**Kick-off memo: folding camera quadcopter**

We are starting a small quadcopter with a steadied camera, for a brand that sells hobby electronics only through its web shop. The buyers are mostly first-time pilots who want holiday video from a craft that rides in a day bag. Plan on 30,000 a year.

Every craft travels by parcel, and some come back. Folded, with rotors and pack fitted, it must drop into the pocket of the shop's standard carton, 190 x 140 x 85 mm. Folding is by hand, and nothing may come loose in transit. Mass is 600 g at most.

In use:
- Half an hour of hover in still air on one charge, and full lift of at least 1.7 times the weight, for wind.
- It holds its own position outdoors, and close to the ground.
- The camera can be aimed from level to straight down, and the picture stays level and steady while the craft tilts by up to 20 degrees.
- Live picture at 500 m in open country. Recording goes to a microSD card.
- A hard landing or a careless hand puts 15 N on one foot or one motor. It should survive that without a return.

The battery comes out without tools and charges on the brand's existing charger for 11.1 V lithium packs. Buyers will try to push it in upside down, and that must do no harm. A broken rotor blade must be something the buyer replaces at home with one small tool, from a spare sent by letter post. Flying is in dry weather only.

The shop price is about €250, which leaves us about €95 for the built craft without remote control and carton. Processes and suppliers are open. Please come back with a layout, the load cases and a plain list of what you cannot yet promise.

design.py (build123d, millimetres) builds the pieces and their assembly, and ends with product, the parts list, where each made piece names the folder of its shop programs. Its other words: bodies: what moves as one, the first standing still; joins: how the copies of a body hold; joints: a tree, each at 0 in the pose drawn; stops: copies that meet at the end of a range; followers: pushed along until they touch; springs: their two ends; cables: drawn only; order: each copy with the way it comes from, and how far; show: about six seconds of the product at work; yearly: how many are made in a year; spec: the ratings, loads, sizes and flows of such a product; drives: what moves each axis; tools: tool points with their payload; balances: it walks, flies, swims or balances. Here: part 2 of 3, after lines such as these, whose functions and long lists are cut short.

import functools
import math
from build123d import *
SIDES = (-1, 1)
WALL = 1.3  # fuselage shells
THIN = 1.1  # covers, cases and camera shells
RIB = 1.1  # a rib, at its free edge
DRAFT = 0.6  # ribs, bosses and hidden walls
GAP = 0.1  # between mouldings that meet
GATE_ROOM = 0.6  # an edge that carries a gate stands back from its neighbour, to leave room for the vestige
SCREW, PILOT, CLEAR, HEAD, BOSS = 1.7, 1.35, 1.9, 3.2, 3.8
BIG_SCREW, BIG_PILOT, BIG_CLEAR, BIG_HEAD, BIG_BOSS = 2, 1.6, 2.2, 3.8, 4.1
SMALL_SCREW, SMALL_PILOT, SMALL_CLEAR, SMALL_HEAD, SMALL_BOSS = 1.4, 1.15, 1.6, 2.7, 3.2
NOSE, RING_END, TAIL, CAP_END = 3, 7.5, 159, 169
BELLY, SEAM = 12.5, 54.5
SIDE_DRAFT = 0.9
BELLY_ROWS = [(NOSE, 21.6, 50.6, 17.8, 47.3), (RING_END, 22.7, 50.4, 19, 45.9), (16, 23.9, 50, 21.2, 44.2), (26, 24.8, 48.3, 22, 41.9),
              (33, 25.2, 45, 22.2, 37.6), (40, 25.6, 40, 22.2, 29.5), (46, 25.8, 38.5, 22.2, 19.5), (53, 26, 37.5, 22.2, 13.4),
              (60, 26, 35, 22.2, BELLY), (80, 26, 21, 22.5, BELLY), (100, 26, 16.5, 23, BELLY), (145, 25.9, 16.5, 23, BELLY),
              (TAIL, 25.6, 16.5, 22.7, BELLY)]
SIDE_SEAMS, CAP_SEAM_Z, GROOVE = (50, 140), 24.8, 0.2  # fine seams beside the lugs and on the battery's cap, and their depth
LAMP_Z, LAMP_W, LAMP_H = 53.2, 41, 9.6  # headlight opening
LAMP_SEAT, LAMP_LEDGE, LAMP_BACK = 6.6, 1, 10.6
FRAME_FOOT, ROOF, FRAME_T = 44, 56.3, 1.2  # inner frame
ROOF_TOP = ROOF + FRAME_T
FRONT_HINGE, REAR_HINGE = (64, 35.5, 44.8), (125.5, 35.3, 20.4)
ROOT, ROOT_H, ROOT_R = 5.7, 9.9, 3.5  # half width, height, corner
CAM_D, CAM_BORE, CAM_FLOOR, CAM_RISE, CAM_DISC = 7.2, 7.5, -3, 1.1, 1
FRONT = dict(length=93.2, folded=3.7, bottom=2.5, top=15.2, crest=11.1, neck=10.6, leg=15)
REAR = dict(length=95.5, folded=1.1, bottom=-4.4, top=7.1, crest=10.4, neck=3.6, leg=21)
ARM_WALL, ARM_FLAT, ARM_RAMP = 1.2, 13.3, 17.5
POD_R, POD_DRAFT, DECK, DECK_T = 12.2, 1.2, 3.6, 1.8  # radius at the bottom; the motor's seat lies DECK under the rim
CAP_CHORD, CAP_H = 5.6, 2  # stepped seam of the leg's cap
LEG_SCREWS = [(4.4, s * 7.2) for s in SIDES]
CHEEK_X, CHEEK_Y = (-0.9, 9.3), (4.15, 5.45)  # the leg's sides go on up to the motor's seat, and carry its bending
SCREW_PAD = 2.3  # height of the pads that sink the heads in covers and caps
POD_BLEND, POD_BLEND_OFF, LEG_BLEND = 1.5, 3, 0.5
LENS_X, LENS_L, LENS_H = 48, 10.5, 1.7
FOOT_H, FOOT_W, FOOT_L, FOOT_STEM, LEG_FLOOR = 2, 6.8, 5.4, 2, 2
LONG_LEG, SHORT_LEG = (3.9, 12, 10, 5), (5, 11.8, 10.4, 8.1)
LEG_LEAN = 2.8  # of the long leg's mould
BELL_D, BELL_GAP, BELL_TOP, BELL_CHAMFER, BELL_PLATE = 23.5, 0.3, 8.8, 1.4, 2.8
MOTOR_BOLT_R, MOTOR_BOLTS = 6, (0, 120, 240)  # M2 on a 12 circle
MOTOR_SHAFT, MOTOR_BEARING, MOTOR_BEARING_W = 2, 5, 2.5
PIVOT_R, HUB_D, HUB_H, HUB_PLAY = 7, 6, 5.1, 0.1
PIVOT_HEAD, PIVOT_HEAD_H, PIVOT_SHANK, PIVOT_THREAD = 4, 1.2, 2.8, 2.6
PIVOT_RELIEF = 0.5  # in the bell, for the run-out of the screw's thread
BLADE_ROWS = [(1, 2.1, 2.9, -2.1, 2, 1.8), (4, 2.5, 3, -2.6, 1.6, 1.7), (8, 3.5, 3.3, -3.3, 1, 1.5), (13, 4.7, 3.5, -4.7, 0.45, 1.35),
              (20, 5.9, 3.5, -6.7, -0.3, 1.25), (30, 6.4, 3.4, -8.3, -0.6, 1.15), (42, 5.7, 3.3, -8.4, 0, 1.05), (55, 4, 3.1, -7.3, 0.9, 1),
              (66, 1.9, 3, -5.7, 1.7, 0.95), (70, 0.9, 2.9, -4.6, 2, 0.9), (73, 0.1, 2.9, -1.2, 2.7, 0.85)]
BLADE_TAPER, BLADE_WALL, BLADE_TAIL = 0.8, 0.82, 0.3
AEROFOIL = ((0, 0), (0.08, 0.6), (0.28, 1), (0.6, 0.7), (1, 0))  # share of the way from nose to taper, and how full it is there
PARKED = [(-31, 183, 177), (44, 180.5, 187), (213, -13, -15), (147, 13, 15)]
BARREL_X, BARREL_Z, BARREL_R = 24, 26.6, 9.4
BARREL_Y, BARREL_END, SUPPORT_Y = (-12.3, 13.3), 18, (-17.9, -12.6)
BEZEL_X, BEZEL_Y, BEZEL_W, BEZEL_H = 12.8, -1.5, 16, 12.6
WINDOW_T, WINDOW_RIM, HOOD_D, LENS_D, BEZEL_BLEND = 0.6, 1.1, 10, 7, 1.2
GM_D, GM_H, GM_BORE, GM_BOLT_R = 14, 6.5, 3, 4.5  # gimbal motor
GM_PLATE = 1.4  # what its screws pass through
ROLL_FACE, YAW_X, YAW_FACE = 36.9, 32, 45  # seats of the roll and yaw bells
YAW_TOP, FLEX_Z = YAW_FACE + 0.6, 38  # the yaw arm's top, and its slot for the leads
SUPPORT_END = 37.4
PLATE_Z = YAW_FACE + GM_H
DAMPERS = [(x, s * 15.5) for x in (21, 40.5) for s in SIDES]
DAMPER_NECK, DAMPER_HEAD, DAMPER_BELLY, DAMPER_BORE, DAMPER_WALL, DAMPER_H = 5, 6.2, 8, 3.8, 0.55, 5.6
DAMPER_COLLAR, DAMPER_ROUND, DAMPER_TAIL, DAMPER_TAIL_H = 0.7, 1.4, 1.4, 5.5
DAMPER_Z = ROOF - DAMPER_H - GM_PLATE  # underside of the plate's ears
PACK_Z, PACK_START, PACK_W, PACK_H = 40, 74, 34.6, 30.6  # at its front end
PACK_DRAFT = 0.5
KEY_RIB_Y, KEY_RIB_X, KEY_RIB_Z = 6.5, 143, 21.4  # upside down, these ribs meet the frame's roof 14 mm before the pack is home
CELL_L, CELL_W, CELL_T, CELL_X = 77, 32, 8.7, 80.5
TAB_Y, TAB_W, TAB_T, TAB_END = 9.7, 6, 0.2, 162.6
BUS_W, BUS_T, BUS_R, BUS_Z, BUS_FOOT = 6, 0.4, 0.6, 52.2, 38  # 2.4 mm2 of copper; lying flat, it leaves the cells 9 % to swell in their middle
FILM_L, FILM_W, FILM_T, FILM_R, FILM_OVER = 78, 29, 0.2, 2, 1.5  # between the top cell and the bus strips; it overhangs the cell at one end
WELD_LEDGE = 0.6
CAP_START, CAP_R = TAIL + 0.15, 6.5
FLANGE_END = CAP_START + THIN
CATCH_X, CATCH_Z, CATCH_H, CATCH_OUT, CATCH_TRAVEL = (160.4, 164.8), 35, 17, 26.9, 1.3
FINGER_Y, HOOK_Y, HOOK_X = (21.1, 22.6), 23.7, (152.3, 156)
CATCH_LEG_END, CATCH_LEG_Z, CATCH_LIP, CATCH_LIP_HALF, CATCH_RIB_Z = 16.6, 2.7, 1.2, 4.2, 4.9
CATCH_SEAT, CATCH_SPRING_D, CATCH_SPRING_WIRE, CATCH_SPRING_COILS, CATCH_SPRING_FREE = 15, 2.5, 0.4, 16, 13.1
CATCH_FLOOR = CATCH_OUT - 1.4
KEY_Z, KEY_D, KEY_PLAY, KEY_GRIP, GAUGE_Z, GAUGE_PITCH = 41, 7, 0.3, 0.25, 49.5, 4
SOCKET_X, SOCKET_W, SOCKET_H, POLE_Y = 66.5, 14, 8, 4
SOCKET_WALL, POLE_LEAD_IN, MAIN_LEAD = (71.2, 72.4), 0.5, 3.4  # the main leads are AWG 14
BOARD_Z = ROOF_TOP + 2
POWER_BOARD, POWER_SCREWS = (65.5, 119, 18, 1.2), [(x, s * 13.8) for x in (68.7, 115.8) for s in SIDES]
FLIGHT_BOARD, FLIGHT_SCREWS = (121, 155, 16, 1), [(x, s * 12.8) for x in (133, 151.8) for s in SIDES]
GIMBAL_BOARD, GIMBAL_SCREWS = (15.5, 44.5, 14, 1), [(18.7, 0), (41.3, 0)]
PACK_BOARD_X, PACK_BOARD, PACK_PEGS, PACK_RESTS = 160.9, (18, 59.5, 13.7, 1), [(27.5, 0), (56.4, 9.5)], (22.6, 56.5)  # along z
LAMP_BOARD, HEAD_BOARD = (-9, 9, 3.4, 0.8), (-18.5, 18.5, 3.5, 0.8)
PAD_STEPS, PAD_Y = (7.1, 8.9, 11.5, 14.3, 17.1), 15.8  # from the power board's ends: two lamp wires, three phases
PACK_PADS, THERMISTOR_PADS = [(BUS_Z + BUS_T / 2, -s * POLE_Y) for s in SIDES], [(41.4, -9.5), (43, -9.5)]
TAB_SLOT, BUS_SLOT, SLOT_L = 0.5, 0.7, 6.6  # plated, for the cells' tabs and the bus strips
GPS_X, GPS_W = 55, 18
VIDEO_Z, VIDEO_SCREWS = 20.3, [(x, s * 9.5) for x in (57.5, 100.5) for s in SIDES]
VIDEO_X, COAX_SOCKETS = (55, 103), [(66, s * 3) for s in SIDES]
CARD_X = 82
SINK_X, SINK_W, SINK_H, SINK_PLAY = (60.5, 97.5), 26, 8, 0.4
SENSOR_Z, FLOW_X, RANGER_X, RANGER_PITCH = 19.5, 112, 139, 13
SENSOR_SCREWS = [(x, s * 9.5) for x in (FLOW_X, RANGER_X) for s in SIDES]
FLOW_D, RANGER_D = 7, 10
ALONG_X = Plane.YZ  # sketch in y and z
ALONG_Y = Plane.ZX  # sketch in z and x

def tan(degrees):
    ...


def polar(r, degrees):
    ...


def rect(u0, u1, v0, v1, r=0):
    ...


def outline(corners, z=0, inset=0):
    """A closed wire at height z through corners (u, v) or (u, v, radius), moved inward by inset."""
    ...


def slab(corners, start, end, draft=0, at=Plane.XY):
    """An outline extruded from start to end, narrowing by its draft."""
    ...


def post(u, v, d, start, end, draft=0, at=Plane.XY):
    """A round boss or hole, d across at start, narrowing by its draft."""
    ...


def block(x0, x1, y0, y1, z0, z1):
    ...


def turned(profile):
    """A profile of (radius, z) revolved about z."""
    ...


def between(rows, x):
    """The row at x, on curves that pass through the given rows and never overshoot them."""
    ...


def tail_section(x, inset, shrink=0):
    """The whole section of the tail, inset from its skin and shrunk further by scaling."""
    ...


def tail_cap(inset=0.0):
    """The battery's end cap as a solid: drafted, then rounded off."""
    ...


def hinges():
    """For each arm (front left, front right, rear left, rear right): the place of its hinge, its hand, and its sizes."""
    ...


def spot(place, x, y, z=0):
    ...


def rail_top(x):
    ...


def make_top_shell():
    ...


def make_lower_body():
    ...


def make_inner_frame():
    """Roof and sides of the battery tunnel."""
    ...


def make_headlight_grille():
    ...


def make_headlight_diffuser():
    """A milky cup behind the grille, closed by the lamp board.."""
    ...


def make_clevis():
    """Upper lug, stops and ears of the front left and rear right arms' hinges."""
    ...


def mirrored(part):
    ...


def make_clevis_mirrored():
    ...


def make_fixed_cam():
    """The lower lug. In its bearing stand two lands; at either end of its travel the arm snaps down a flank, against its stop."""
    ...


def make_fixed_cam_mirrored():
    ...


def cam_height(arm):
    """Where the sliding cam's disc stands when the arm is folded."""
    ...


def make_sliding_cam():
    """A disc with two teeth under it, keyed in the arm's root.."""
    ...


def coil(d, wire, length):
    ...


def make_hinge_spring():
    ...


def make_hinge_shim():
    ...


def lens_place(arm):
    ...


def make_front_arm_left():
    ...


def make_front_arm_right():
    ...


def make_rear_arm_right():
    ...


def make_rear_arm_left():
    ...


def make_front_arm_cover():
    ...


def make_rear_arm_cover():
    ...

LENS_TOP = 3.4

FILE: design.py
def make_lamp_lens():
    """Shines down through the cover and sideways through the arm's wall; the lamp board lies on its two ledges."""
    with BuildPart() as lens:
        add(slab(rect(LAMP_BOARD[0], LAMP_BOARD[1], -ROOT + ARM_WALL + 0.25, LAMP_BOARD[2], 0.5), THIN, THIN + 1.2))
        add(slab(rect(-LENS_L / 2, LENS_L / 2, -1.9, 1.9, 0.9), THIN, 0))
        add([block(-LENS_L / 2, LENS_L / 2, -ROOT + 0.05, -ROOT + ARM_WALL + 0.1, 0, LENS_H),
             block(-LENS_L / 2, LENS_L / 2, -ROOT + 1, -ROOT + 2, THIN, LENS_H)])
        add([slab(rect(s * LAMP_BOARD[1], s * (LAMP_BOARD[1] - 1.2), -LAMP_BOARD[2] + 0.5, LAMP_BOARD[2] - 0.5), THIN + 1, LENS_TOP) for s in SIDES])
    return lens.part


def leg_section(inner, outer, width, z):
    """Flat toward the pod's middle, gently pointed outward."""
    r = min(1.1, width / 5)
    return outline([(inner, -width * 0.47, r), (outer - width * 0.13, -width / 2, r), (outer + 0.15, 0, width * 0.9),
                    (outer - width * 0.13, width / 2, r), (inner, width * 0.47, r)], z)


def leg_length(arm):
    return (FRONT_HINGE if arm is FRONT else REAR_HINGE)[2] + arm["bottom"] - FOOT_H


def hollow_rows(arm, sizes, wall):
    """Inner and outer radius, width and height of the leg's hollow, at its mouth and at its floor."""
    inner, outer, width, foot = sizes
    share = 1 - LEG_FLOOR / leg_length(arm)
    a, b, w = (p + (q - p) * share for p, q in ((inner, foot - FOOT_L / 2), (outer, foot + FOOT_L / 2), (width, FOOT_W)))
    return [(inner + wall, outer - wall - 0.3, width - 2 * wall, CAP_H + 0.1),
            (a + wall, b - wall, w - 2 * wall, LEG_FLOOR - leg_length(arm) - THIN + wall)]


def leg_hollow(arm, sizes, wall):
    return Solid.make_loft([leg_section(*row) for row in hollow_rows(arm, sizes, wall)], ruled=True)


def leg_part(arm, sizes):
    """The leg with the cap that closes the pod; x points outward."""
    inner, outer, width, foot = sizes
    length = leg_length(arm)
    with BuildPart() as leg:
        add(post(0, 0, 2 * POD_R, 0, CAP_H - 0.05, POD_DRAFT))
        add(block(CAP_CHORD + GAP, 15, -15, 15, -1, 3), mode=Mode.INTERSECT)
        add(post(0, 0, 2 * (POD_R - ARM_WALL - 0.15), 0, THIN + 0.1) & block(GATE_ROOM + ARM_WALL - POD_R, 15, -15, 15, -1, 3))
        add(post(0, 0, 2 * (POD_R - ARM_WALL - 0.3), THIN + 0.1, 3), mode=Mode.SUBTRACT)
        add(Solid.make_loft([leg_section(inner - LEG_BLEND, outer, width + 2 * LEG_BLEND, 0), leg_section(inner, outer - 0.1, width, -2 * LEG_BLEND),
                             leg_section(foot - FOOT_L / 2, foot + FOOT_L / 2, FOOT_W, -length)], ruled=True))
        add([post(x, y, SMALL_HEAD + 2.3, 0.5, SCREW_PAD, 1) & post(0, 0, 2 * (POD_R - ARM_WALL - 0.15), 0, 3) for x, y in LEG_SCREWS])
        seat = arm["top"] - DECK - DECK_T - arm["bottom"]
        cheek = [(0.5, CHEEK_X[0]), (seat, CHEEK_X[0] + seat * tan(LEG_LEAN + 1)), (seat, CHEEK_X[1] - seat * tan(POD_DRAFT)), (0.5, CHEEK_X[1])]
        add([slab(cheek, -9, 9, 0, ALONG_Y) & slab(rect(-5, 15, s * CHEEK_Y[0], s * CHEEK_Y[1]), 0.5, seat, DRAFT) for s in SIDES])
        add(leg_hollow(arm, sizes, THIN) & block(-15, 15, -15, 15, -60, THIN + 0.1), mode=Mode.SUBTRACT)
        add(post(foot, 0, FOOT_STEM, -length, LEG_FLOOR + 0.5 - length), mode=Mode.SUBTRACT)
        for x, y in LEG_SCREWS:
            add([post(x, y, SMALL_HEAD + 0.3, 0, SCREW_PAD - THIN), post(x, y, SMALL_CLEAR, 0, SCREW_PAD)], mode=Mode.SUBTRACT)
    return leg.part


def make_long_leg():
    return leg_part(FRONT, LONG_LEG)


def make_short_leg():
    return leg_part(REAR, SHORT_LEG)


def make_foot():
    with BuildPart() as foot:
        add(Solid.make_loft([leg_section(-FOOT_L / 2, FOOT_L / 2, FOOT_W, 0),
                             leg_section(-FOOT_L / 2 + 0.15, FOOT_L / 2 - 0.15, FOOT_W - 0.3, -FOOT_H)], ruled=True))
        fillet(foot.faces().sort_by(Axis.Z)[0].edges(), 0.5)
        r = FOOT_STEM / 2  # the stem's barb springs out over the leg's floor
        add(turned([(0, 0), (r, 0), (r, LEG_FLOOR), (r + 0.35, LEG_FLOOR),
                    (r + 0.35, LEG_FLOOR + 0.4), (r - 0.3, LEG_FLOOR + 1.6), (0, LEG_FLOOR + 1.6)]))
    return foot.part


BEARING_Z = (-DECK + 0.2, 2.6)


def make_motor_base():
    with BuildPart() as base:
        add([post(0, 0, 18, -DECK, -DECK + 2.4), post(0, 0, 7, -DECK, BEARING_Z[1] + MOTOR_BEARING_W)])
        add([post(0, 0, 4, -DECK, 6), post(0, 0, MOTOR_BEARING, -DECK, BEARING_Z[0] + MOTOR_BEARING_W), post(0, 0, MOTOR_BEARING, BEARING_Z[1], 6)],
            mode=Mode.SUBTRACT)
        add([post(*polar(MOTOR_BOLT_R, a), 2, -DECK, 0) for a in MOTOR_BOLTS], mode=Mode.SUBTRACT)
        add([post(*polar(8.5, a + 60), 7, -DECK, 0) for a in MOTOR_BOLTS], mode=Mode.SUBTRACT)  # scallops; the leads leave through one
    return base.part


def make_motor_windings():
    """Twelve wound teeth."""
    with BuildPart() as stator:
        with BuildSketch(Plane.XY.offset(0.4)):
            Circle(9.1)
            with PolarLocations(9, 12, 15):
                Rectangle(2, 0.9, mode=Mode.SUBTRACT)
            Circle(8.4, mode=Mode.SUBTRACT)
            Circle(4.6)
            with PolarLocations(6.5, 12):
                Rectangle(4.4, 1)
            Circle(3.5, mode=Mode.SUBTRACT)
        extrude(amount=4.5)
        add([slab(rect(-1.15, 1.15, -0.6, 5.7, 0.9), 4.8, 8.2, -6, ALONG_X).rotate(Axis.Z, 30 * k) & post(0, 0, 17, -0.9, 5.85) for k in range(12)])
    return stator.part


def make_motor_bell():
    """Bell, magnets, shaft and circlip; the blades screw to the bridge between its two windows."""
    r, under = BELL_D / 2, BELL_TOP - BELL_PLATE
    with BuildPart() as bell:
        add(turned([(0, BELL_TOP), (r - BELL_CHAMFER, BELL_TOP), (r - 0.1, BELL_TOP - BELL_CHAMFER + 0.2),
                    (r - 0.1, BELL_TOP - 2.1), (r, BELL_TOP - 2.2), (r, BELL_GAP),
                    (10.6, BELL_GAP), (10.6, under), (1.5, under), (1.5, BEARING_Z[1] + MOTOR_BEARING_W),
                    (MOTOR_SHAFT / 2, BEARING_Z[1] + MOTOR_BEARING_W),
                    (MOTOR_SHAFT / 2, BEARING_Z[0]), (1.6, BEARING_Z[0]), (1.6, BEARING_Z[0] - 0.4),
                    (MOTOR_SHAFT / 2, BEARING_Z[0] - 0.4), (MOTOR_SHAFT / 2, -DECK - 0.8), (0, -DECK - 0.8)]))
        with BuildSketch(Plane.XY.offset(0.5)):
            with PolarLocations(10.05, 14):
                Rectangle(1.3, 3.4)
        extrude(amount=4.6)
        with BuildSketch(Plane.XY.offset(under)) as windows:
            Circle(8.7)
            Rectangle(20, 4.6, mode=Mode.SUBTRACT)
            Circle(3.3, mode=Mode.SUBTRACT)
            fillet(windows.vertices().filter_by(lambda v: abs(v.X) > 6), 1.8)
        extrude(amount=BELL_PLATE, mode=Mode.SUBTRACT)
        add([post(s * PIVOT_R, 0, d, z, BELL_TOP) for s in SIDES for d, z in ((2, under), (2.1, BELL_TOP - PIVOT_RELIEF))], mode=Mode.SUBTRACT)
    return bell.part


def make_motor_bearing():
    return coil(MOTOR_BEARING, (MOTOR_BEARING - MOTOR_SHAFT) / 2, MOTOR_BEARING_W)


def mean_line(x, share):
    """A point on the blade's arched chord, from 0 at the leading edge to 1 at the trailing edge."""
    _, y0, z0, y1, z1, _ = between(BLADE_ROWS, x)
    return Vector(x, y0 + (y1 - y0) * share, z0 + (z1 - z0) * share + 0.16 * (y0 - y1) * share * (1 - share))


def camber(x, lift):
    """Points along the blade's section from nose to taper; lift is 1 on top and -1 below."""
    _, y0, _, y1, _, thick = between(BLADE_ROWS, x)
    end = min(BLADE_TAPER / (y0 - y1), 0.2)
    return [mean_line(x, end + (1 - 2 * end) * share) + Vector(0, 0, lift * (BLADE_WALL + (thick - BLADE_WALL) * full) / 2) for share, full in AEROFOIL]


BLADE_STATIONS = (1, 3, 5, 8, 11, 15, 20, 25, 31, 37, 43, 49, 55, 60, 64, 67, 69, 70.5, 72, 73)


def make_blade_ccw():
    sections = []
    for x in BLADE_STATIONS:
        top, bottom = camber(x, 1), camber(x, -1)
        ahead = (mean_line(x, 0) - (top[0] + bottom[0]) / 2) * 4 / 3
        tail = [top[-1], *(mean_line(x, 1) + Vector(0, 0, lift * BLADE_TAIL / 2) for lift in (1, -1)), bottom[-1]]
        sections.append(Wire([Edge.make_spline(top), *(Edge.make_line(p, q) for p, q in zip(tail, tail[1:])),
                              Edge.make_spline(bottom[::-1]), Edge.make_bezier(bottom[0], bottom[0] + ahead, top[0] + ahead, top[0])]))
    with BuildPart() as blade:
        add(Solid.make_loft(sections))
        add(turned([(0, 0), (HUB_D / 2 - 0.05, 0), (HUB_D / 2, HUB_H / 2), (HUB_D / 2 - 0.05, HUB_H, 0.3), (0, HUB_H)]))
        add([post(0, 0, PIVOT_SHANK + 0.1, 0, HUB_H), post(0, 0, PIVOT_HEAD + 0.2, HUB_H - PIVOT_HEAD_H - 0.05, HUB_H)], mode=Mode.SUBTRACT)
    return blade.part


def make_blade_cw():
    return mirrored(make_blade_ccw())


PIVOT_SHOULDER = HUB_H + HUB_PLAY - PIVOT_HEAD_H
PIVOT_SOCKET = 1.5  # ISO 2936 key


def make_blade_screw():
    """The shoulder seats on the bell at z = 0 and leaves the blade free."""
    top = PIVOT_SHOULDER + PIVOT_HEAD_H
    with BuildPart() as screw:
        add(turned([(0, -PIVOT_THREAD), (0.8, -PIVOT_THREAD), (1, 0.2 - PIVOT_THREAD),
                    (1, 0), (PIVOT_SHANK / 2, 0), (PIVOT_SHANK / 2, PIVOT_SHOULDER),
                    (PIVOT_HEAD / 2, PIVOT_SHOULDER), (PIVOT_HEAD / 2, top - 0.2), (PIVOT_HEAD / 2 - 0.2, top), (0, top)]))
        with BuildSketch(Plane.XY.offset(top)):
            RegularPolygon(PIVOT_SOCKET / 2, 6, major_radius=False)
        extrude(amount=-1.2, mode=Mode.SUBTRACT)
    return screw.part


def make_gimbal_stator():
    """Base, windings, Hall sensors and bearings; its mounting face lies on z = 0."""
    with BuildPart() as stator:
        add([post(0, 0, GM_D, 0, 2), post(0, 0, 10.6, 2, 4.4)])
        add([post(0, 0, 4.05, 0, 5), *(post(s * GM_BOLT_R, 0, 1.6, 0, 2.4) for s in SIDES)], mode=Mode.SUBTRACT)
    return stator.part


def make_gimbal_rotor():
    """Bell with its magnet ring and hollow shaft."""
    with BuildPart() as rotor:
        add(turned([(GM_BORE / 2, 0.2), (2, 0.2), (2, 4.5), (5.5, 4.5), (5.5, 2.2), (GM_D / 2, 2.2), (GM_D / 2, GM_H), (GM_BORE / 2, GM_H)]))
        add([post(s * GM_BOLT_R, 0, 1.6, 4.5, GM_H) for s in SIDES], mode=Mode.SUBTRACT)
    return rotor.part


def motor_holes(u, v, start, end, at, across=False):
    """Two screw holes and the way for the leads, in a gimbal motor's seat."""
    spots = [(u, v + s * GM_BOLT_R) if across else (u + s * GM_BOLT_R, v) for s in SIDES]
    return [post(*p, 1.8, start, end, 0, at) for p in spots] + [post(u, v, GM_BORE + 0.6, start, end, 0, at)]


def make_damper_plate():
    """A hat over the yaw motor, with four ears that hang on the dampers.."""
    r, top = GM_D / 2 + 1.9, PLATE_Z + GM_PLATE
    with BuildPart() as plate:
        with BuildSketch(Plane.XY.offset(DAMPER_Z)):
            for x, y in DAMPERS:
                with Locations(((x + YAW_X) / 2, y / 2)):
                    SlotCenterToCenter(math.hypot(x - YAW_X, y), DAMPER_NECK + 2.8, rotation=math.degrees(math.atan2(y, x - YAW_X)))
            with Locations(DAMPERS):
                Circle(DAMPER_NECK / 2, mode=Mode.SUBTRACT)
        extrude(amount=GM_PLATE)
        add(post(YAW_X, 0, 2 * r, DAMPER_Z, top, 1))
        add([post(YAW_X, 0, GM_D + 0.2, PLATE_Z, PLATE_Z - 1, -3), post(YAW_X, 0, GM_D + 0.9, PLATE_Z - 1, DAMPER_Z, -1)], mode=Mode.SUBTRACT)
        add([yaw_lead_notch(), *motor_holes(YAW_X, 0, PLATE_Z, top, Plane.XY, True)], mode=Mode.SUBTRACT)
    return plate.part


def yaw_lead_notch():
    return slab(rect(YAW_X - GM_D / 2 - 3, YAW_X - GM_D / 2 + 0.5, -1.2, 1.2), DAMPER_Z, PLATE_Z, 1)


def damper_ball(wall, r):
    """The ball's outline from the radius r upward, inset by wall: two cones and a round belly."""
    middle, reach = GM_PLATE + DAMPER_H / 2, DAMPER_BELLY / 2 - DAMPER_ROUND
    across, rise = DAMPER_NECK / 2 - reach, DAMPER_H / 2 - DAMPER_COLLAR
    slant = math.atan2(rise, across) - math.acos(DAMPER_ROUND / math.hypot(across, rise))
    tip = reach + (DAMPER_ROUND - wall) / math.cos(slant)
    half = (tip - r) / math.tan(slant)
    return [(r, middle - half), (tip, middle, DAMPER_ROUND - wall), (r, middle + half)]


def damper_hollow():
    bore, top = DAMPER_BORE / 2, GM_PLATE + DAMPER_H + FRAME_T
    return turned([(0, -2), (bore, -2), *damper_ball(DAMPER_WALL, bore), (bore, top), (0.5, top + 0.9), (0, top + 0.9)])


def make_damper():
    """A thin silicone ball with a hollow button at each end."""
    neck, head, tail, low, high = DAMPER_NECK / 2, DAMPER_HEAD / 2, DAMPER_TAIL / 2, GM_PLATE, GM_PLATE + DAMPER_H
    top = high + FRAME_T
    with BuildPart() as damper:
        add(turned([(0, -1.1), (neck, -1.1), (head, -0.5), (head, 0), (neck, 0), (neck, low), (head, low), (head, low + 0.55),
                    *damper_ball(0, neck + GAP), (head, high - 0.55), (head, high), (neck, high), (neck, top), (head, top), (head, top + 0.5),
                    (tail, top + 1.8), (tail, top + DAMPER_TAIL_H), (0, top + DAMPER_TAIL_H)]))
        add(damper_hollow(), mode=Mode.SUBTRACT)
    return damper.part


ROLL_BASE = ROLL_FACE + GM_H


def yaw_arm_holes(start=ROLL_BASE - 2):
    """The roll motor's seat, and the slot through which the leads pass behind it."""
    return [post(0, BARREL_Z, GM_D + 0.2, start, ROLL_BASE, 0, ALONG_X), *motor_holes(0, BARREL_Z, ROLL_BASE, ROLL_BASE + 3, ALONG_X),
            slab(rect(-2.3, 2.3, FLEX_Z - 1.6, FLEX_Z + 1.6, 1), start, ROLL_BASE + 3, 0, ALONG_X)]


def make_yaw_arm():
    """Hangs from the yaw motor and holds the roll motor behind the camera.."""
    half, top, low = GM_D / 2 + 1.3, YAW_TOP, BARREL_Z - GM_D / 2 - 1.3
    under = YAW_FACE - GM_PLATE
    with BuildPart() as arm:
        add(slab(rect(ROLL_BASE - 0.9, ROLL_BASE + GM_PLATE + 0.2, -half - 0.2, half + 0.2), top, low, 0.55))
        add(slab([(-half - 1, top), (-half - 1, BARREL_Z + 9), (-half, low, half - 0.3), (half, low, half - 0.3),
                  (half + 1, BARREL_Z + 9), (half + 1, top)], 30, 50, 0, ALONG_X), mode=Mode.INTERSECT)
        add(slab([(YAW_X - half, -half, half - 0.1), (ROLL_BASE, -half), (ROLL_BASE, half), (YAW_X - half, half, half - 0.1)], top, under, DRAFT))
        gusset = [(under + 0.5, ROLL_BASE - 4.5), (under + 0.5, ROLL_BASE), (BARREL_Z + 8, ROLL_BASE)]
        add([slab(gusset, -9, 9, 0, ALONG_Y) & slab(rect(30, 50, s * 4 - 0.6, s * 4 + 0.6), top, BARREL_Z, DRAFT) for s in SIDES])
        add([post(YAW_X, 0, GM_D + 0.2, YAW_FACE, top), *motor_holes(YAW_X, 0, under, top, Plane.XY), *yaw_arm_holes()], mode=Mode.SUBTRACT)
    return arm.part


PITCH_BASE = SUPPORT_Y[1] - 1
SUPPORT_FLOOR = PITCH_BASE - GM_PLATE
COVER_T = 1


def support_outline(inset=0.0):
    r = BARREL_R - inset
    return [(BARREL_Z - r, BARREL_X - r, r - 0.05), (BARREL_Z + r, BARREL_X - r, r - 0.05),
            (BARREL_Z + r, SUPPORT_END - inset, 2.2 - inset), (BARREL_Z - r, SUPPORT_END - inset, 2.2 - inset)]


def roll_arm_holes():
    """The seat on the roll motor's bell; its screws lie above and below the leads' way to the side tray."""
    return [post(0, BARREL_Z, GM_D + 0.2, ROLL_FACE, ROLL_FACE + 2, 0, ALONG_X), *motor_holes(0, BARREL_Z, ROLL_FACE - 2.5, ROLL_FACE, ALONG_X, True)]


def make_roll_arm():
    """An L: the flat-sided tray beside the barrel, and the bar behind it."""
    out, inner = SUPPORT_Y
    reach = GM_D / 2 + 1.3
    with BuildPart() as arm:
        add(slab(support_outline(), out, inner, DRAFT, ALONG_Y))
        fillet(arm.faces().sort_by(Axis.Y)[0].edges(), 0.5)
        bar = [(inner - 0.5, BARREL_Z - reach - 0.1), (reach, BARREL_Z - reach + 0.15, reach - 0.5),
               (reach, BARREL_Z + reach - 0.15, reach - 0.5), (inner - 0.5, BARREL_Z + reach + 0.1)]
        add(slab(bar, 30, 45, 0, ALONG_X) & slab(rect(0, 60, ROLL_FACE - GM_PLATE - 0.12, SUPPORT_END - 0.15), inner - 0.5, reach, 0.55, ALONG_Y))
        add([slab(support_outline(1.1), out, out + COVER_T, 0, ALONG_Y), slab(support_outline(1.7), out, SUPPORT_FLOOR, DRAFT, ALONG_Y)],
            mode=Mode.SUBTRACT)
        add([post(BARREL_Z, BARREL_X, GM_D + 0.2, PITCH_BASE, inner + 1, 0, ALONG_Y), *motor_holes(BARREL_Z, BARREL_X, SUPPORT_FLOOR, inner, ALONG_Y),
             slab(rect(BARREL_Z - 2, BARREL_Z + 2, BARREL_X + GM_D / 2 - 1, ROLL_FACE - 2), SUPPORT_FLOOR, inner, 0, ALONG_Y), *roll_arm_holes()],
            mode=Mode.SUBTRACT)
    return arm.part


def make_roll_arm_cover():
    with BuildPart() as cover:
        add(slab(support_outline(1.2), SUPPORT_Y[0] + COVER_T, SUPPORT_Y[0] - 0.1, 0, ALONG_Y))
        fillet(cover.faces().sort_by(Axis.Y)[0].edges(), 0.3)
    return cover.part


CAMERA_SCREW, CAMERA_JOINT = (8, BARREL_Z), BARREL_X + 3.5  # y and z, and where its two bosses meet
LENS_FRONT = BEZEL_X + 4


def bezel_outline(inset=0.0):
    w, h = BEZEL_W / 2 - inset, BEZEL_H / 2 - inset
    half = [(w - 1.4, -h, 1.2), (w + 0.5, 0, 12), (w - 1.4, h, 1.2)]
    return [(BEZEL_Y + y, BARREL_Z + z, r) for y, z, r in half] + [(BEZEL_Y - y, BARREL_Z - z, r) for y, z, r in half]


def barrel_ends(way):
    return slab(rect(*BARREL_Y, 0, 60), BARREL_X, BARREL_X + way * 11, DRAFT, ALONG_X)


def barrel_half(way):
    """Half of the barrel's tube, in front of its axis (-1) or behind it (1), with a seat for the pitch motor's bell."""
    y0, y1 = BARREL_Y
    seat = PITCH_BASE + GM_H
    with BuildPart() as half:
        add(post(BARREL_Z, BARREL_X, 2 * BARREL_R, y0, y1, 0, ALONG_Y))
        add(barrel_ends(way), mode=Mode.INTERSECT)
        with BuildPart(mode=Mode.SUBTRACT):
            add(post(BARREL_Z, BARREL_X, 2 * (BARREL_R - THIN), y0 - 1, y1 + 1, 0, ALONG_Y))
            add([slab(rect(y - 0.5, y + 0.5, 0, 60), BARREL_X - way, BARREL_X + way * 11, -DRAFT, ALONG_X) for y in (seat - 3.5, seat - 0.8)],
                mode=Mode.SUBTRACT)
            add(post(BARREL_Z, BARREL_X, GM_D + 0.06, y0 - 1, seat, 0, ALONG_Y))
    return half.part


def make_camera_front():
    with BuildPart() as front:
        add(barrel_half(-1))
        with BuildPart():
            add(slab(bezel_outline(), BEZEL_X, BARREL_X - 3, -9, ALONG_X))
            add(post(BARREL_Z, BARREL_X, 2 * BARREL_R - THIN, -20, 20, 0, ALONG_Y), mode=Mode.SUBTRACT)
        fillet(front.faces().sort_by(Axis.X)[0].edges(), 0.4)
        on_barrel = lambda p: abs(math.hypot(p.X - BARREL_X, p.Z - BARREL_Z) - BARREL_R) < 0.01
        round_bezel = lambda p: p.X < BARREL_X - 1 and abs(p.Y - BEZEL_Y) < BEZEL_W / 2 + 2
        fillet([e for e in front.edges() if all(on_barrel(e @ t) and round_bezel(e @ t) for t in (0, 0.5, 1))], BEZEL_BLEND)
        add(post(BEZEL_Y, BARREL_Z, LENS_D + 2.2, LENS_FRONT + 2.5, BEZEL_X + 2, -1, ALONG_X))
        add(post(*CAMERA_SCREW, SMALL_BOSS, CAMERA_JOINT, BARREL_X - BARREL_R + 0.6, -DRAFT, ALONG_X))
        add(slab(bezel_outline(WINDOW_RIM), BEZEL_X, BEZEL_X + WINDOW_T, 0, ALONG_X), mode=Mode.SUBTRACT)
        steps = 6  # the stepped hood behind the window
        add([post(BEZEL_Y, BARREL_Z, HOOD_D - k * 0.95, BEZEL_X, BEZEL_X + WINDOW_T + (k + 1) * 0.42, 0, ALONG_X) for k in range(steps)],
            mode=Mode.SUBTRACT)
        add([post(BEZEL_Y, BARREL_Z, 4.4, BEZEL_X, BARREL_X, 0, ALONG_X), post(BEZEL_Y, BARREL_Z, LENS_D + 0.1, LENS_FRONT, BARREL_X, 0, ALONG_X),
             post(*CAMERA_SCREW, SMALL_PILOT, CAMERA_JOINT, BARREL_X - 4, 0, ALONG_X)], mode=Mode.SUBTRACT)
    return front.part


def make_camera_rear():
    with BuildPart() as rear:
        add(barrel_half(1))
        add(post(*CAMERA_SCREW, SMALL_HEAD + 2.4, CAMERA_JOINT, BARREL_X + BARREL_R - 0.6, -DRAFT, ALONG_X))
        add([post(*CAMERA_SCREW, SMALL_HEAD + 0.4, CAMERA_JOINT + THIN, BARREL_X + 11, -DRAFT, ALONG_X),
             post(*CAMERA_SCREW, SMALL_CLEAR, BARREL_X, BARREL_X + 6, 0, ALONG_X)], mode=Mode.SUBTRACT)
    return rear.part


def make_camera_end_cap():
    """Its axis is z; the spigot goes into the barrel."""
    r, h = BARREL_R, BARREL_END - BARREL_Y[1]
    bore = r - THIN - 0.05
    with BuildPart() as cap:
        add(turned([(0, h), (r - 0.06, h, 0.9), (r, 0), (bore, 0), (bore - 0.03, -2), (bore - 1, -2), (bore - 1.08, h - THIN), (0, h - THIN)]))
    return cap.part


def make_camera_window():
    with BuildPart() as window:
        add(slab(bezel_outline(WINDOW_RIM + 0.08), BEZEL_X + 0.05, BEZEL_X + WINDOW_T, 0, ALONG_X))
    return window.part


CAMERA_BACK = LENS_FRONT + 11


def make_camera_module():
    """Lens, holder, and the board with the image sensor and the gimbal's inertial sensor."""
    with BuildPart() as module:
        add([post(BEZEL_Y, BARREL_Z, LENS_D, LENS_FRONT, LENS_FRONT + 6, 0, ALONG_X),
             slab(rect(BEZEL_Y - 4.4, BEZEL_Y + 4.4, BARREL_Z - 4.4, BARREL_Z + 4.4, 0.6), LENS_FRONT + 6, CAMERA_BACK - 1, 0, ALONG_X),
             slab(rect(BEZEL_Y - 4.8, BEZEL_Y + 6, BARREL_Z - 6, BARREL_Z + 6, 1), CAMERA_BACK - 1, CAMERA_BACK, 0, ALONG_X)])
        add(post(BEZEL_Y, BARREL_Z, 3.4, LENS_FRONT, LENS_FRONT + 0.5, 45, ALONG_X), mode=Mode.SUBTRACT)
    return module.part


def pack_outline(inset=0.0):
    return rect(-PACK_W / 2 + inset, PACK_W / 2 - inset, PACK_Z - PACK_H / 2 + inset, PACK_Z + PACK_H / 2 - inset, 2 - inset)

def make_battery_case():
    """A sleeve, shut at the front, with a flange that closes the end cap.."""
    with BuildPart() as case:
        add(slab(pack_outline(), PACK_START, CAP_START, -PACK_DRAFT, ALONG_X))
        extrude(Face(tail_section(CAP_START, WALL + 0.07)), amount=THIN, dir=(1, 0, 0))
        add([slab(rect(s * KEY_RIB_Y - WALL / 2, s * KEY_RIB_Y + WALL / 2, KEY_RIB_Z, rail_top(CAP_START) + 0.9), CAP_START, KEY_RIB_X, 0.5, ALONG_X)
             for s in SIDES])
        add([slab(rect(-12, 12, z, z + RIB), FLANGE_END, PACK_BOARD_X, 0, ALONG_X) for z in PACK_RESTS])  # the board lies on these
        add(slab(pack_outline(THIN), PACK_START + THIN, FLANGE_END, -PACK_DRAFT, ALONG_X), mode=Mode.SUBTRACT)
        add(block(PACK_START, PACK_START + THIN, -SOCKET_W / 2 - 0.05, SOCKET_W / 2 + 0.05,
                  PACK_Z - SOCKET_H / 2 - 0.05, PACK_Z + SOCKET_H / 2 + 0.05), mode=Mode.SUBTRACT)
        for s in SIDES:  # the slots are the catches' stops
            add(block(CAP_START, FLANGE_END, s * (FINGER_Y[0] - CATCH_TRAVEL), s * FINGER_Y[1], CATCH_Z - 3.15, CATCH_Z + 3.15), mode=Mode.SUBTRACT)
    return case.part


def catch_notches():
    return [slab(rect(s * 19, s * 30, CATCH_Z - CATCH_H / 2 - 0.15, CATCH_Z + CATCH_H / 2 + 0.15), CATCH_X[1] + GAP, CAP_START - 1, -DRAFT, ALONG_X)
            for s in SIDES]


def cap_seams():
    """A V-groove under each catch, which runs out in the cap's rounding."""
    tip = BELLY_ROWS[-1][1] - (SEAM - CAP_SEAM_Z) * tan(SIDE_DRAFT) - GROOVE - 0.05
    vee = lambda s, x, y: ALONG_X * outline([(s * y, CAP_SEAM_Z), (s * (y + 1), CAP_SEAM_Z - 1), (s * (y + 1), CAP_SEAM_Z + 1)], x)
    return [Solid.make_loft([vee(s, TAIL, tip), vee(s, CAP_END, tip - (CAP_END - TAIL) * tan(2.5))], ruled=True) for s in SIDES]


CAP_BACK = CAP_END - CAP_R + polar(CAP_R, 80)[1]
CAP_INSIDE = CAP_END - CAP_R + polar(CAP_R - WALL, 80)[1]
PACK_BOARD_TOP = PACK_BOARD_X + PACK_BOARD[3]
GAUGE_LAMPS = [((k - 1.5) * GAUGE_PITCH, GAUGE_Z) for k in range(4)]


def make_battery_cap():
    with BuildPart() as room:  # ribs and bosses
        add(tail_cap(WALL))
        behind = Solid.make_loft([tail_section(FLANGE_END, WALL + WELD_LEDGE), tail_section(CAP_END, WALL + WELD_LEDGE, 0.2)], ruled=True)
        add(block(TAIL - 2, CAP_END, -30, 30, 0, 80) - behind, mode=Mode.SUBTRACT)
        # the case's flange is welded onto the ledge of this seat all round; its energy director, 0.3 high, is drawn melted
        add(Solid.make_loft([tail_section(TAIL, WALL - 0.12), tail_section(FLANGE_END, WALL + 0.03)], ruled=True))
        ribs = [post(-y, z, BOSS - 0.8, PACK_BOARD_TOP, CAP_END, -DRAFT, ALONG_X) for z, y in PACK_PEGS]
        ribs += [post(-y, z, BOARD_HOLE - 0.1, PACK_BOARD_TOP, PACK_BOARD_X, 3, ALONG_X) for z, y in PACK_PEGS]
        guide = CATCH_X[1] + GAP
        for s in SIDES:  # the spring's seat, and the stop for the catch's lip
            ribs += [slab(rect(s * (CATCH_SEAT - 0.95), s * CATCH_SEAT, CATCH_Z - 9.5, CATCH_Z + 9.5), FLANGE_END, CAP_END, -0.5, ALONG_X),
                     slab(rect(s * FINGER_Y[0], s * 30, CATCH_Z - CATCH_RIB_Z - 0.5, CATCH_Z + CATCH_RIB_Z + 0.5), guide, CAP_END, 0, ALONG_X)]
            for way in SIDES:  # beside the catch, behind its legs, and beside its spring
                for z, end, x in ((CATCH_H / 2 + 0.3, 30, FLANGE_END), (CATCH_RIB_Z, 30, guide), (CATCH_SPRING_D / 2 + 0.15, CATCH_SEAT + 3, FLANGE_END)):
                    ribs.append(slab(rect(s * (CATCH_SEAT - 0.5), s * end, CATCH_Z + way * z, CATCH_Z + way * (z + 0.95)), x, CAP_END, -0.5, ALONG_X))
        add(ribs, mode=Mode.SUBTRACT)
    with BuildPart() as cap:
        add(tail_cap())
        add(room.part, mode=Mode.SUBTRACT)
        add(catch_notches(), mode=Mode.SUBTRACT)
        add(cap_seams(), mode=Mode.SUBTRACT)
        with BuildSketch(ALONG_X.offset(CAP_INSIDE - 0.5)):  # power key and charge lamps
            with Locations((0, KEY_Z)):
                Circle(KEY_D / 2 + 0.15)
            with Locations(GAUGE_LAMPS):
                Circle(0.7)
        extrude(amount=3, mode=Mode.SUBTRACT)
    return cap.part


def make_battery_catch():
    """The button on the +y side, about its middle height; its finger hooks behind a rib of the lower body."""
    x0, x1 = CATCH_X
    y0, y1 = FINGER_Y
    with BuildPart() as catch:
        add(slab(rect(-CATCH_H / 2, CATCH_H / 2, x0, x1, 0.8), y0, CATCH_OUT, DRAFT, ALONG_Y))
        fillet(catch.faces().sort_by(Axis.Y)[-1].edges(), 0.5)
        add(slab([(x0 + 0.5, y0), (x0 + 0.5, y1), (HOOK_X[1], y1), (HOOK_X[1], HOOK_Y),
                  (HOOK_X[1] - 0.8, HOOK_Y), (HOOK_X[0], y0 + 1), (HOOK_X[0], y0)], -3, 3))
        # legs, lip and pockets
        add([slab(rect(s * CATCH_LEG_Z, s * CATCH_H / 2, x0, x1, 0.8), y0, CATCH_LEG_END, 0.5, ALONG_Y) for s in SIDES])
        add(slab(rect(-CATCH_LIP_HALF, CATCH_LIP_HALF, x1 - 0.7, x1 + CATCH_LIP), y0, y0 - CATCH_LIP, DRAFT, ALONG_Y))
        add([post(0, (x0 + x1) / 2, CATCH_SPRING_D + 0.15, CATCH_FLOOR, y0, -0.5, ALONG_Y),
             *(slab(rect(s * (CATCH_LEG_Z + THIN), s * (CATCH_H / 2 - THIN), x0 + THIN, x1 - THIN, 0.4), CATCH_LEG_END, CATCH_FLOOR, DRAFT, ALONG_Y)
               for s in SIDES)], mode=Mode.SUBTRACT)
    return catch.part


CATCH_SPRING_L = round(CATCH_FLOOR - CATCH_SEAT - 0.02, 2)


def make_catch_spring():
    return coil(CATCH_SPRING_D, CATCH_SPRING_WIRE, CATCH_SPRING_L)


SWITCH_W, SWITCH_H, SWITCH_BODY, SWITCH_STEM, SWITCH_TRAVEL = 6, 5, 3.5, 3.5, 0.25


def make_switch_body():
    with BuildPart() as body:
        add(block(-SWITCH_W / 2, SWITCH_W / 2, -SWITCH_W / 2, SWITCH_W / 2, 0, SWITCH_BODY))
        add([block(-4.5, 4.5, s * 2.25 - 0.35, s * 2.25 + 0.35, 0, 0.3) for s in SIDES])
        add(post(0, 0, SWITCH_STEM + 0.2, SWITCH_BODY - 0.8 - SWITCH_TRAVEL, SWITCH_BODY), mode=Mode.SUBTRACT)
    return body.part


def make_switch_stem():
    with BuildPart() as stem:
        add(post(0, 0, SWITCH_STEM, SWITCH_BODY - 0.8, SWITCH_H))
    return stem.part


def make_power_key():
    """Soft, and stretched over the switch's stem."""
    top, under = CAP_BACK - PACK_BOARD_TOP + 0.2, CAP_INSIDE - PACK_BOARD_TOP - KEY_PLAY
    bore, flange, foot = (SWITCH_STEM - KEY_GRIP) / 2, KEY_D / 2 + 0.9, SWITCH_H - 0.9
    with BuildPart() as key:
        add(turned([(0, top), (KEY_D / 2, top, 0.4), (KEY_D / 2, under), (flange, under),
                    (flange, foot), (bore, foot), (bore, SWITCH_H), (0, SWITCH_H)]))
    return key.part


def make_cell():
    with BuildPart() as cell:
        add(slab(rect(-CELL_W / 2, CELL_W / 2, 0, CELL_T, 1.2), 0, CELL_L - 2, 0, ALONG_X))
        add(block(CELL_L - 2, CELL_L, -CELL_W / 2 + 1, CELL_W / 2 - 1, CELL_T / 2 - 0.3, CELL_T / 2 + 0.3))  # sealed edge and tabs
        add([block(CELL_L - 2, TAB_END - CELL_X, s * TAB_Y - TAB_W / 2, s * TAB_Y + TAB_W / 2, (CELL_T - TAB_T) / 2, (CELL_T + TAB_T) / 2) for s in SIDES])
    return cell.part


def make_insulating_film():
    """Self-adhesive."""
    with BuildPart() as film:
        with BuildSketch():
            RectangleRounded(FILM_L, FILM_W, FILM_R)
        extrude(amount=FILM_T)
    return film.part


def make_thermistor():
    """A flat sensor between two films; its back lies on y = 0."""
    with BuildPart() as thermistor:
        add(slab(rect(-1.8, 1.8, 0, 7, 0.5), 0, 0.5, 0, ALONG_Y))
    return thermistor.part


PLUG_BACK = PACK_START + 4


def make_bus_strip():
    """Carries one pole from the board's slot over the cells, and down to the plug's terminal.."""
    with BuildPart() as strip:
        add(slab([(BUS_FOOT, PLUG_BACK), (BUS_Z + BUS_T, PLUG_BACK, BUS_R + BUS_T), (BUS_Z + BUS_T, TAB_END), (BUS_Z, TAB_END),
                  (BUS_Z, PLUG_BACK + BUS_T, BUS_R), (BUS_FOOT, PLUG_BACK + BUS_T)], -BUS_W / 2, BUS_W / 2, 0, ALONG_Y))
    return strip.part


def make_battery_plug():
    with BuildPart() as plug:
        add([block(PACK_START, PLUG_BACK, -SOCKET_W / 2, SOCKET_W / 2, PACK_Z - SOCKET_H / 2, PACK_Z + SOCKET_H / 2),
             block(PACK_START + THIN, PACK_START + THIN + 1, -SOCKET_W / 2 - 1.5,
                   SOCKET_W / 2 + 1.5, PACK_Z - SOCKET_H / 2 - 1, PACK_Z + SOCKET_H / 2 + 1)])
        add([block(PACK_START, PLUG_BACK - 0.5, s * POLE_Y - 0.45, s * POLE_Y + 0.45, PACK_Z - 2.7, PACK_Z + 2.7) for s in SIDES], mode=Mode.SUBTRACT)
        wide, high = 0.45 + POLE_LEAD_IN, 2.7 + POLE_LEAD_IN
        add([slab(rect(s * POLE_Y - wide, s * POLE_Y + wide, PACK_Z - high, PACK_Z + high), PACK_START, PACK_START + POLE_LEAD_IN / tan(35), 35, ALONG_X)
             for s in SIDES], mode=Mode.SUBTRACT)
    return plug.part


def make_battery_socket():
    """Two blades in a block whose grooves slide onto the frame's cheeks."""
    with BuildPart() as socket:
        add(block(SOCKET_X, PACK_START, -SOCKET_W / 2, SOCKET_W / 2, PACK_Z - SOCKET_H / 2, PACK_Z + SOCKET_H / 2))
        add([block(SOCKET_WALL[0] - 0.1, SOCKET_WALL[1] + 0.1, s * (SOCKET_W / 2 - 1), s * 9, 30, 50) for s in SIDES], mode=Mode.SUBTRACT)
        add([block(PACK_START, PLUG_BACK - 0.8, s * POLE_Y - 0.4, s * POLE_Y + 0.4, PACK_Z - 2.5, PACK_Z + 2.5) for s in SIDES])
        chamfer(socket.edges().group_by(Axis.X)[-1], 0.25)
    return socket.part


BOARD_CORNER, BOARD_HOLE = 1.5, 1.9


def arm_pads(k):
    """The five lands on the power board for an arm's wires."""
    return [(round(POWER_BOARD[0] + u if k < 2 else POWER_BOARD[1] - u, 1), SIDES[k % 2] * PAD_Y) for u in PAD_STEPS]


def board_part(sizes, screws=()):
    x0, x1, half, thickness = sizes
    with BuildPart() as board:
        with BuildSketch():
            with Locations(((x0 + x1) / 2, 0)):
                RectangleRounded(x1 - x0, 2 * half, BOARD_CORNER)
            if screws:
                with Locations(screws):
                    Circle(BOARD_HOLE / 2, mode=Mode.SUBTRACT)
        extrude(amount=thickness)
    return board.part


def make_power_board():
    return board_part(POWER_BOARD, POWER_SCREWS)


def make_flight_board():
    return board_part(FLIGHT_BOARD, FLIGHT_SCREWS)


def make_gimbal_board():
    return board_part(GIMBAL_BOARD, GIMBAL_SCREWS)


def make_battery_board():
    with BuildPart() as board:
        add(board_part(PACK_BOARD, PACK_PEGS))
        with BuildSketch():
            for spots, width in ((TAB_PADS, TAB_SLOT), (PACK_PADS, BUS_SLOT)):
                with Locations(spots):
                    SlotOverall(SLOT_L, width, rotation=90)
        extrude(amount=PACK_BOARD[3], mode=Mode.SUBTRACT)
    return board.part


def make_lamp_board():
    return board_part(LAMP_BOARD)


def make_headlight_board():
    return board_part(HEAD_BOARD)


def make_gps_module():
    """Ceramic patch on its receiver board, over a shield can."""
    with BuildPart() as gps:
        add([slab(rect(-8, 8, -8, 8, 1), 0, 2), slab(rect(-GPS_W / 2, GPS_W / 2, -GPS_W / 2 - 1, GPS_W / 2 + 1, 1), 2, 2.8),
             slab(rect(-GPS_W / 2, GPS_W / 2, -GPS_W / 2, GPS_W / 2, 2.5), 2.8, 6.8), post(1.5, 0, 2, 6.8, 7.2)])
    return gps.part


CAN_H = 1.5


def make_video_module():
    """Encoder and Wi-Fi board: shield can below; card socket, plugs and antenna sockets on top."""
    (x0, x1), half, tab = VIDEO_X, 12.5, 21.8
    with BuildPart() as module:
        add([slab([(x0, -half, 1), (x1, -half, 1), (x1, half, 1), (CARD_X + 6.5, half),
                   (CARD_X + 6.5, tab, 1), (CARD_X - 6.5, tab, 1), (CARD_X - 6.5, half), (x0, half, 1)], 0, 1),
             block(*SINK_X, -11, 11, -CAN_H, 0), block(CARD_X - 5.8, CARD_X + 5.8, tab - 13, tab, 1, 2.7), block(78, 90, -6, 6, 1, 2.2)])
        add([block(x0, x0 + 3.5, -5, 5, 1, 3), block(x1 - 3.5, x1, -3, 3, 1, 3), *(post(x, y, 2, 1, 2.4) for x, y in COAX_SOCKETS)])
        add([post(x, y, BOARD_HOLE, 0, 1) for x, y in VIDEO_SCREWS], mode=Mode.SUBTRACT)
    return module.part


SINK_FINS, SINK_FIN, SINK_BASE = 8, 1, 1.3


def sink_section():
    """Across the heat sink, with its fins hanging from z = 0."""
    pitch = (SINK_W - SINK_FIN) / (SINK_FINS - 1)
    points = [(SINK_W / 2, 0), (-SINK_W / 2, 0)]
    for k in range(SINK_FINS):
        y = -SINK_W / 2 + k * pitch
        points += [(y, -SINK_BASE)] * (k > 0) + [(y, -SINK_H), (y + SINK_FIN, -SINK_H)] + [(y + SINK_FIN, -SINK_BASE)] * (k < SINK_FINS - 1)
    return points


def make_heat_sink():
    with BuildPart() as sink:
        extrude(Face(ALONG_X * outline(sink_section())), amount=SINK_X[1] - SINK_X[0], dir=(1, 0, 0))
    return sink.part


def sensor_part(length, eyes, d):
    """A small board with eyes that look down through the belly, and a plug on top."""
    with BuildPart() as sensor:
        add([slab(rect(-length / 2, length / 2, -12, 12, 1), 0, 1), block(-length / 2 + 0.5, -length / 2 + 4, -3, 3, 1, 3.2)])
        add([post(x, 0, d, 0, BELLY + 0.3 - SENSOR_Z) for x in eyes])
        add([post(x, 0, d - 2, BELLY - SENSOR_Z, BELLY + 0.8 - SENSOR_Z) for x in eyes]
            + [post(0, y, BOARD_HOLE, 0, 1) for _, y in SENSOR_SCREWS[:2]], mode=Mode.SUBTRACT)
    return sensor.part


def make_flow_module():
    return sensor_part(14, (0,), FLOW_D)


def make_ranger_module():
    return sensor_part(28, (-RANGER_PITCH / 2, RANGER_PITCH / 2), RANGER_D)


def make_antenna():
    """A printed dipole on a strip; its back lies on x = 0, and its lead is soldered to the upper end."""
    with BuildPart() as antenna:
        add([block(0, 0.4, -1.6, 1.6, 0, -24), block(0.4, 1.2, -0.6, 0.6, 0, -2.5)])
    return antenna.part


def make_compass():
    """A narrow board with its sensor; its back lies on x = 0, and its lead is soldered to the upper end."""
    with BuildPart() as compass:
        add([block(0, 0.6, -1.8, 1.8, 0, -9), block(0.6, 1.5, -1.5, 1.5, -3, -6), block(0.6, 1.4, -1, 1, 0, -1.2)])
    return compass.part


def pan_screw(d, length, head, height, point):
    with BuildPart() as screw:
        add(turned([(0, -length), (d * (0.1 if point else 0.38), -length), (d / 2, (0.8 * d if point else 0.12 * d) - length),
                    (d / 2, 0), (head / 2, 0), (head / 2, height * 0.55), (head * 0.33, height), (0, height)]))
        with BuildSketch(Plane.XY.offset(height)):
            Rectangle(head * 0.5, d * 0.22)
            Rectangle(d * 0.22, head * 0.5)
        extrude(amount=-height * 0.55, mode=Mode.SUBTRACT)
    return screw.part


def make_tapping_screw(d, length):
    return pan_screw(d, length, round(1.9 * d, 1), 0.83 * d, True)


def make_machine_screw(d, length):
    return pan_screw(d, length, 2 * d, 0.8 * d, False)


def facing(origin, x_dir, z_dir):
    return Location(Plane(origin, x_dir, z_dir))


def upward(x, y, z):
    """A screw that is driven from below."""
    return Location((x, y, z), (180, 0, 0))


def about_z(degrees, x=0, y=0, z=0):
    return Location((x, y, z), (0, 0, degrees))


# The four arms, in the order front left, front right, rear left, rear right
ARM_NAMES = ["front left", "front right", "rear left", "rear right"]
CLEVIS_AT, HANDS, ARMS = zip(*hinges())
ARM_AT = [place * about_z(-hand * arm["folded"]) for place, hand, arm in hinges()]
POD_AT = [place * about_z(-hand * arm["leg"], arm["length"]) for place, hand, arm in zip(ARM_AT, HANDS, ARMS)]
MOTOR_AT = [place * Location((0, 0, arm["top"])) for place, arm in zip(POD_AT, ARMS)]
LEG_AT = [place * Location((0, 0, arm["bottom"])) for place, arm in zip(POD_AT, ARMS)]
LENS_AT = [place * lens_place(arm) * about_z(90 - 90 * hand) for place, hand, arm in zip(ARM_AT, HANDS, ARMS)]
BELL_AT = [about_z(parked[0], *place.position) for place, parked in zip(MOTOR_AT, PARKED)]
PIVOT_AT = [place * Location((way * PIVOT_R, 0, BELL_TOP)) for place in BELL_AT for way in (1, -1)]
BLADE_AT = [about_z(PARKED[k // 2][1 + k % 2], *spot(place, 0, 0, HUB_PLAY / 2)) for k, place in enumerate(PIVOT_AT)]
YAW_AT = facing((YAW_X, 0, PLATE_Z), (0, 1, 0), (0, 0, -1))
ROLL_AT = facing((ROLL_BASE, 0, BARREL_Z), (0, 1, 0), (-1, 0, 0))
PITCH_AT = facing((BARREL_X, PITCH_BASE, BARREL_Z), (0, 0, 1), (0, 1, 0))
GIMBAL_SEATS = [(YAW_AT, True), (YAW_AT * about_z(90), False), (ROLL_AT, True), (ROLL_AT * about_z(90), False), (PITCH_AT, True)]  # base or bell
DECK_BOARDS = [(POWER_BOARD, POWER_SCREWS), (FLIGHT_BOARD, FLIGHT_SCREWS), (GIMBAL_BOARD, GIMBAL_SCREWS)]
SWITCH_AT = facing((PACK_BOARD_TOP, 0, KEY_Z), (0, 1, 0), (1, 0, 0))
PACK_BOARD_AT = facing((PACK_BOARD_X, 0, 0), (0, 0, 1), (1, 0, 0))
HEAD_BOARD_AT = facing((LAMP_BACK + HEAD_BOARD[3], 0, LAMP_Z), (0, 1, 0), (-1, 0, 0))
LAMP_BOARD_AT = [place * upward(0, 0, LENS_TOP + LAMP_BOARD[3]) for place in LENS_AT]
CELL_AT = [Location((CELL_X, 0, rail_top(CELL_X) + 0.17 + THIN), (0, PACK_DRAFT, 0)) * Location((0, 0, k * (CELL_T + 0.05))) for k in range(3)]
MOUTH, FLOOR = (Vector(row[0], 0, row[3]) for row in hollow_rows(FRONT, LONG_LEG, THIN))
CELL_TABS = [spot(place, PACK_BOARD_X + PACK_BOARD[3] / 2 - CELL_X, s * (-1) ** k * TAB_Y, CELL_T / 2) for k, place in enumerate(CELL_AT) for s in SIDES]
TAB_PADS = [(round(z, 1), -y) for _, y, z in CELL_TABS]  # minus and plus of each cell
ANTENNA_AT = [place * facing(MOUTH + (FLOOR - MOUTH) * 0.1, Vector(0, 1, 0).cross(MOUTH - FLOOR), MOUTH - FLOOR) for place in LEG_AT[:2]]
COMPASS_AT = ANTENNA_AT[1] * Location((0, 0, -26))  # low in the right long leg: 110 mm from the pack's current in flight, and 40 under the motor


def motor_screws(place, base):
    """The two screws in a gimbal motor's base or bell."""
    return [place * (upward(s * GM_BOLT_R, 0, -GM_PLATE) if base else Location((s * GM_BOLT_R, 0, GM_H + GM_PLATE))) for s in SIDES]


if __name__ == "__main__":
    here = Location()
    clevis, clevis_mirrored = make_clevis(), make_clevis_mirrored()
    fixed_cam, fixed_cam_mirrored, sliding_cam = make_fixed_cam(), make_fixed_cam_mirrored(), make_sliding_cam()
    hinge_spring, hinge_shim = make_hinge_spring(), make_hinge_shim()
    front_cover, rear_cover, lens, lamp_board = make_front_arm_cover(), make_rear_arm_cover(), make_lamp_lens(), make_lamp_board()
    long_leg, short_leg, foot, antenna = make_long_leg(), make_short_leg(), make_foot(), make_antenna()
    motor_base, windings, bearing = make_motor_base(), make_motor_windings(), make_motor_bearing()
    bell_cw, bell_ccw = make_motor_bell(), make_motor_bell()
    blade_cw, blade_ccw, blade_screw = make_blade_cw(), make_blade_ccw(), make_blade_screw()
    stator, rotor, damper = make_gimbal_stator(), make_gimbal_rotor(), make_damper()
    cell, bus_strip, catch, catch_spring = make_cell(), make_bus_strip(), make_battery_catch(), make_catch_spring()
    shell_screw, frame_screw, board_screw = make_tapping_screw(SCREW, 8), make_tapping_screw(SCREW, 6), make_tapping_screw(SMALL_SCREW, 4)
    cover_screw, cam_screw, clevis_screw = make_tapping_screw(SMALL_SCREW, 4), make_tapping_screw(SCREW, 8), make_tapping_screw(BIG_SCREW, 8)
    motor_screw, gimbal_screw = make_machine_screw(2, 4), make_machine_screw(1.6, 3)
    assembly = Compound(children=[
        here * make_lower_body(),  # Lower body-1
        here * make_top_shell(),  # Top shell-1
        here * make_inner_frame(),  # Inner frame-1
        here * make_headlight_grille(),  # Headlight grille-1
        here * make_headlight_diffuser(),  # Headlight diffuser-1
        HEAD_BOARD_AT * make_headlight_board(),  # Headlight board-1
        Location((0, 0, BOARD_Z)) * make_power_board(),  # Power board-1
        Location((0, 0, BOARD_Z)) * make_flight_board(),  # Flight board-1
        Location((0, 0, BOARD_Z)) * make_gimbal_board(),  # Gimbal board-1
        Location((GPS_X, 0, ROOF_TOP)) * make_gps_module(),  # GPS module-1
        Location((0, 0, VIDEO_Z)) * make_video_module(),  # Video module-1
        Location((SINK_X[0], 0, VIDEO_Z - CAN_H)) * make_heat_sink(),  # Heat sink-1
        Location((FLOW_X, 0, SENSOR_Z), (0, 0, 180)) * make_flow_module(),  # Flow camera-1
        Location((RANGER_X, 0, SENSOR_Z)) * make_ranger_module(),  # Ultrasonic ranger-1
        here * make_battery_socket(),  # Battery socket-1
        *[CLEVIS_AT[k] * clevis for k in (0, 3)],  # Clevis
        *[CLEVIS_AT[k] * clevis_mirrored for k in (1, 2)],  # Mirrored clevis
        *[CLEVIS_AT[k] * fixed_cam for k in (0, 3)],  # Fixed cam
        *[CLEVIS_AT[k] * fixed_cam_mirrored for k in (1, 2)],  # Mirrored fixed cam
        *[place * Location((0, 0, cam_height(arm))) * sliding_cam for place, arm in zip(ARM_AT, ARMS)],  # Sliding cam
        *[place * Location((0, 0, cam_height(arm) + CAM_DISC)) * hinge_spring for place, arm in zip(ARM_AT, ARMS)],  # Hinge spring
        *[place * Location((0, 0, ROOT_H)) * hinge_shim for place in ARM_AT],  # Hinge shim
        ARM_AT[0] * make_front_arm_left(),  # Front left arm-1
        ARM_AT[1] * make_front_arm_right(),  # Front right arm-1
        ARM_AT[2] * make_rear_arm_left(),  # Rear left arm-1
        ARM_AT[3] * make_rear_arm_right(),  # Rear right arm-1
        *[place * front_cover for place in ARM_AT[:2]],  # Front arm cover
        *[place * rear_cover for place in ARM_AT[2:]],  # Rear arm cover
        *[place * lens for place in LENS_AT],  # Lamp lens
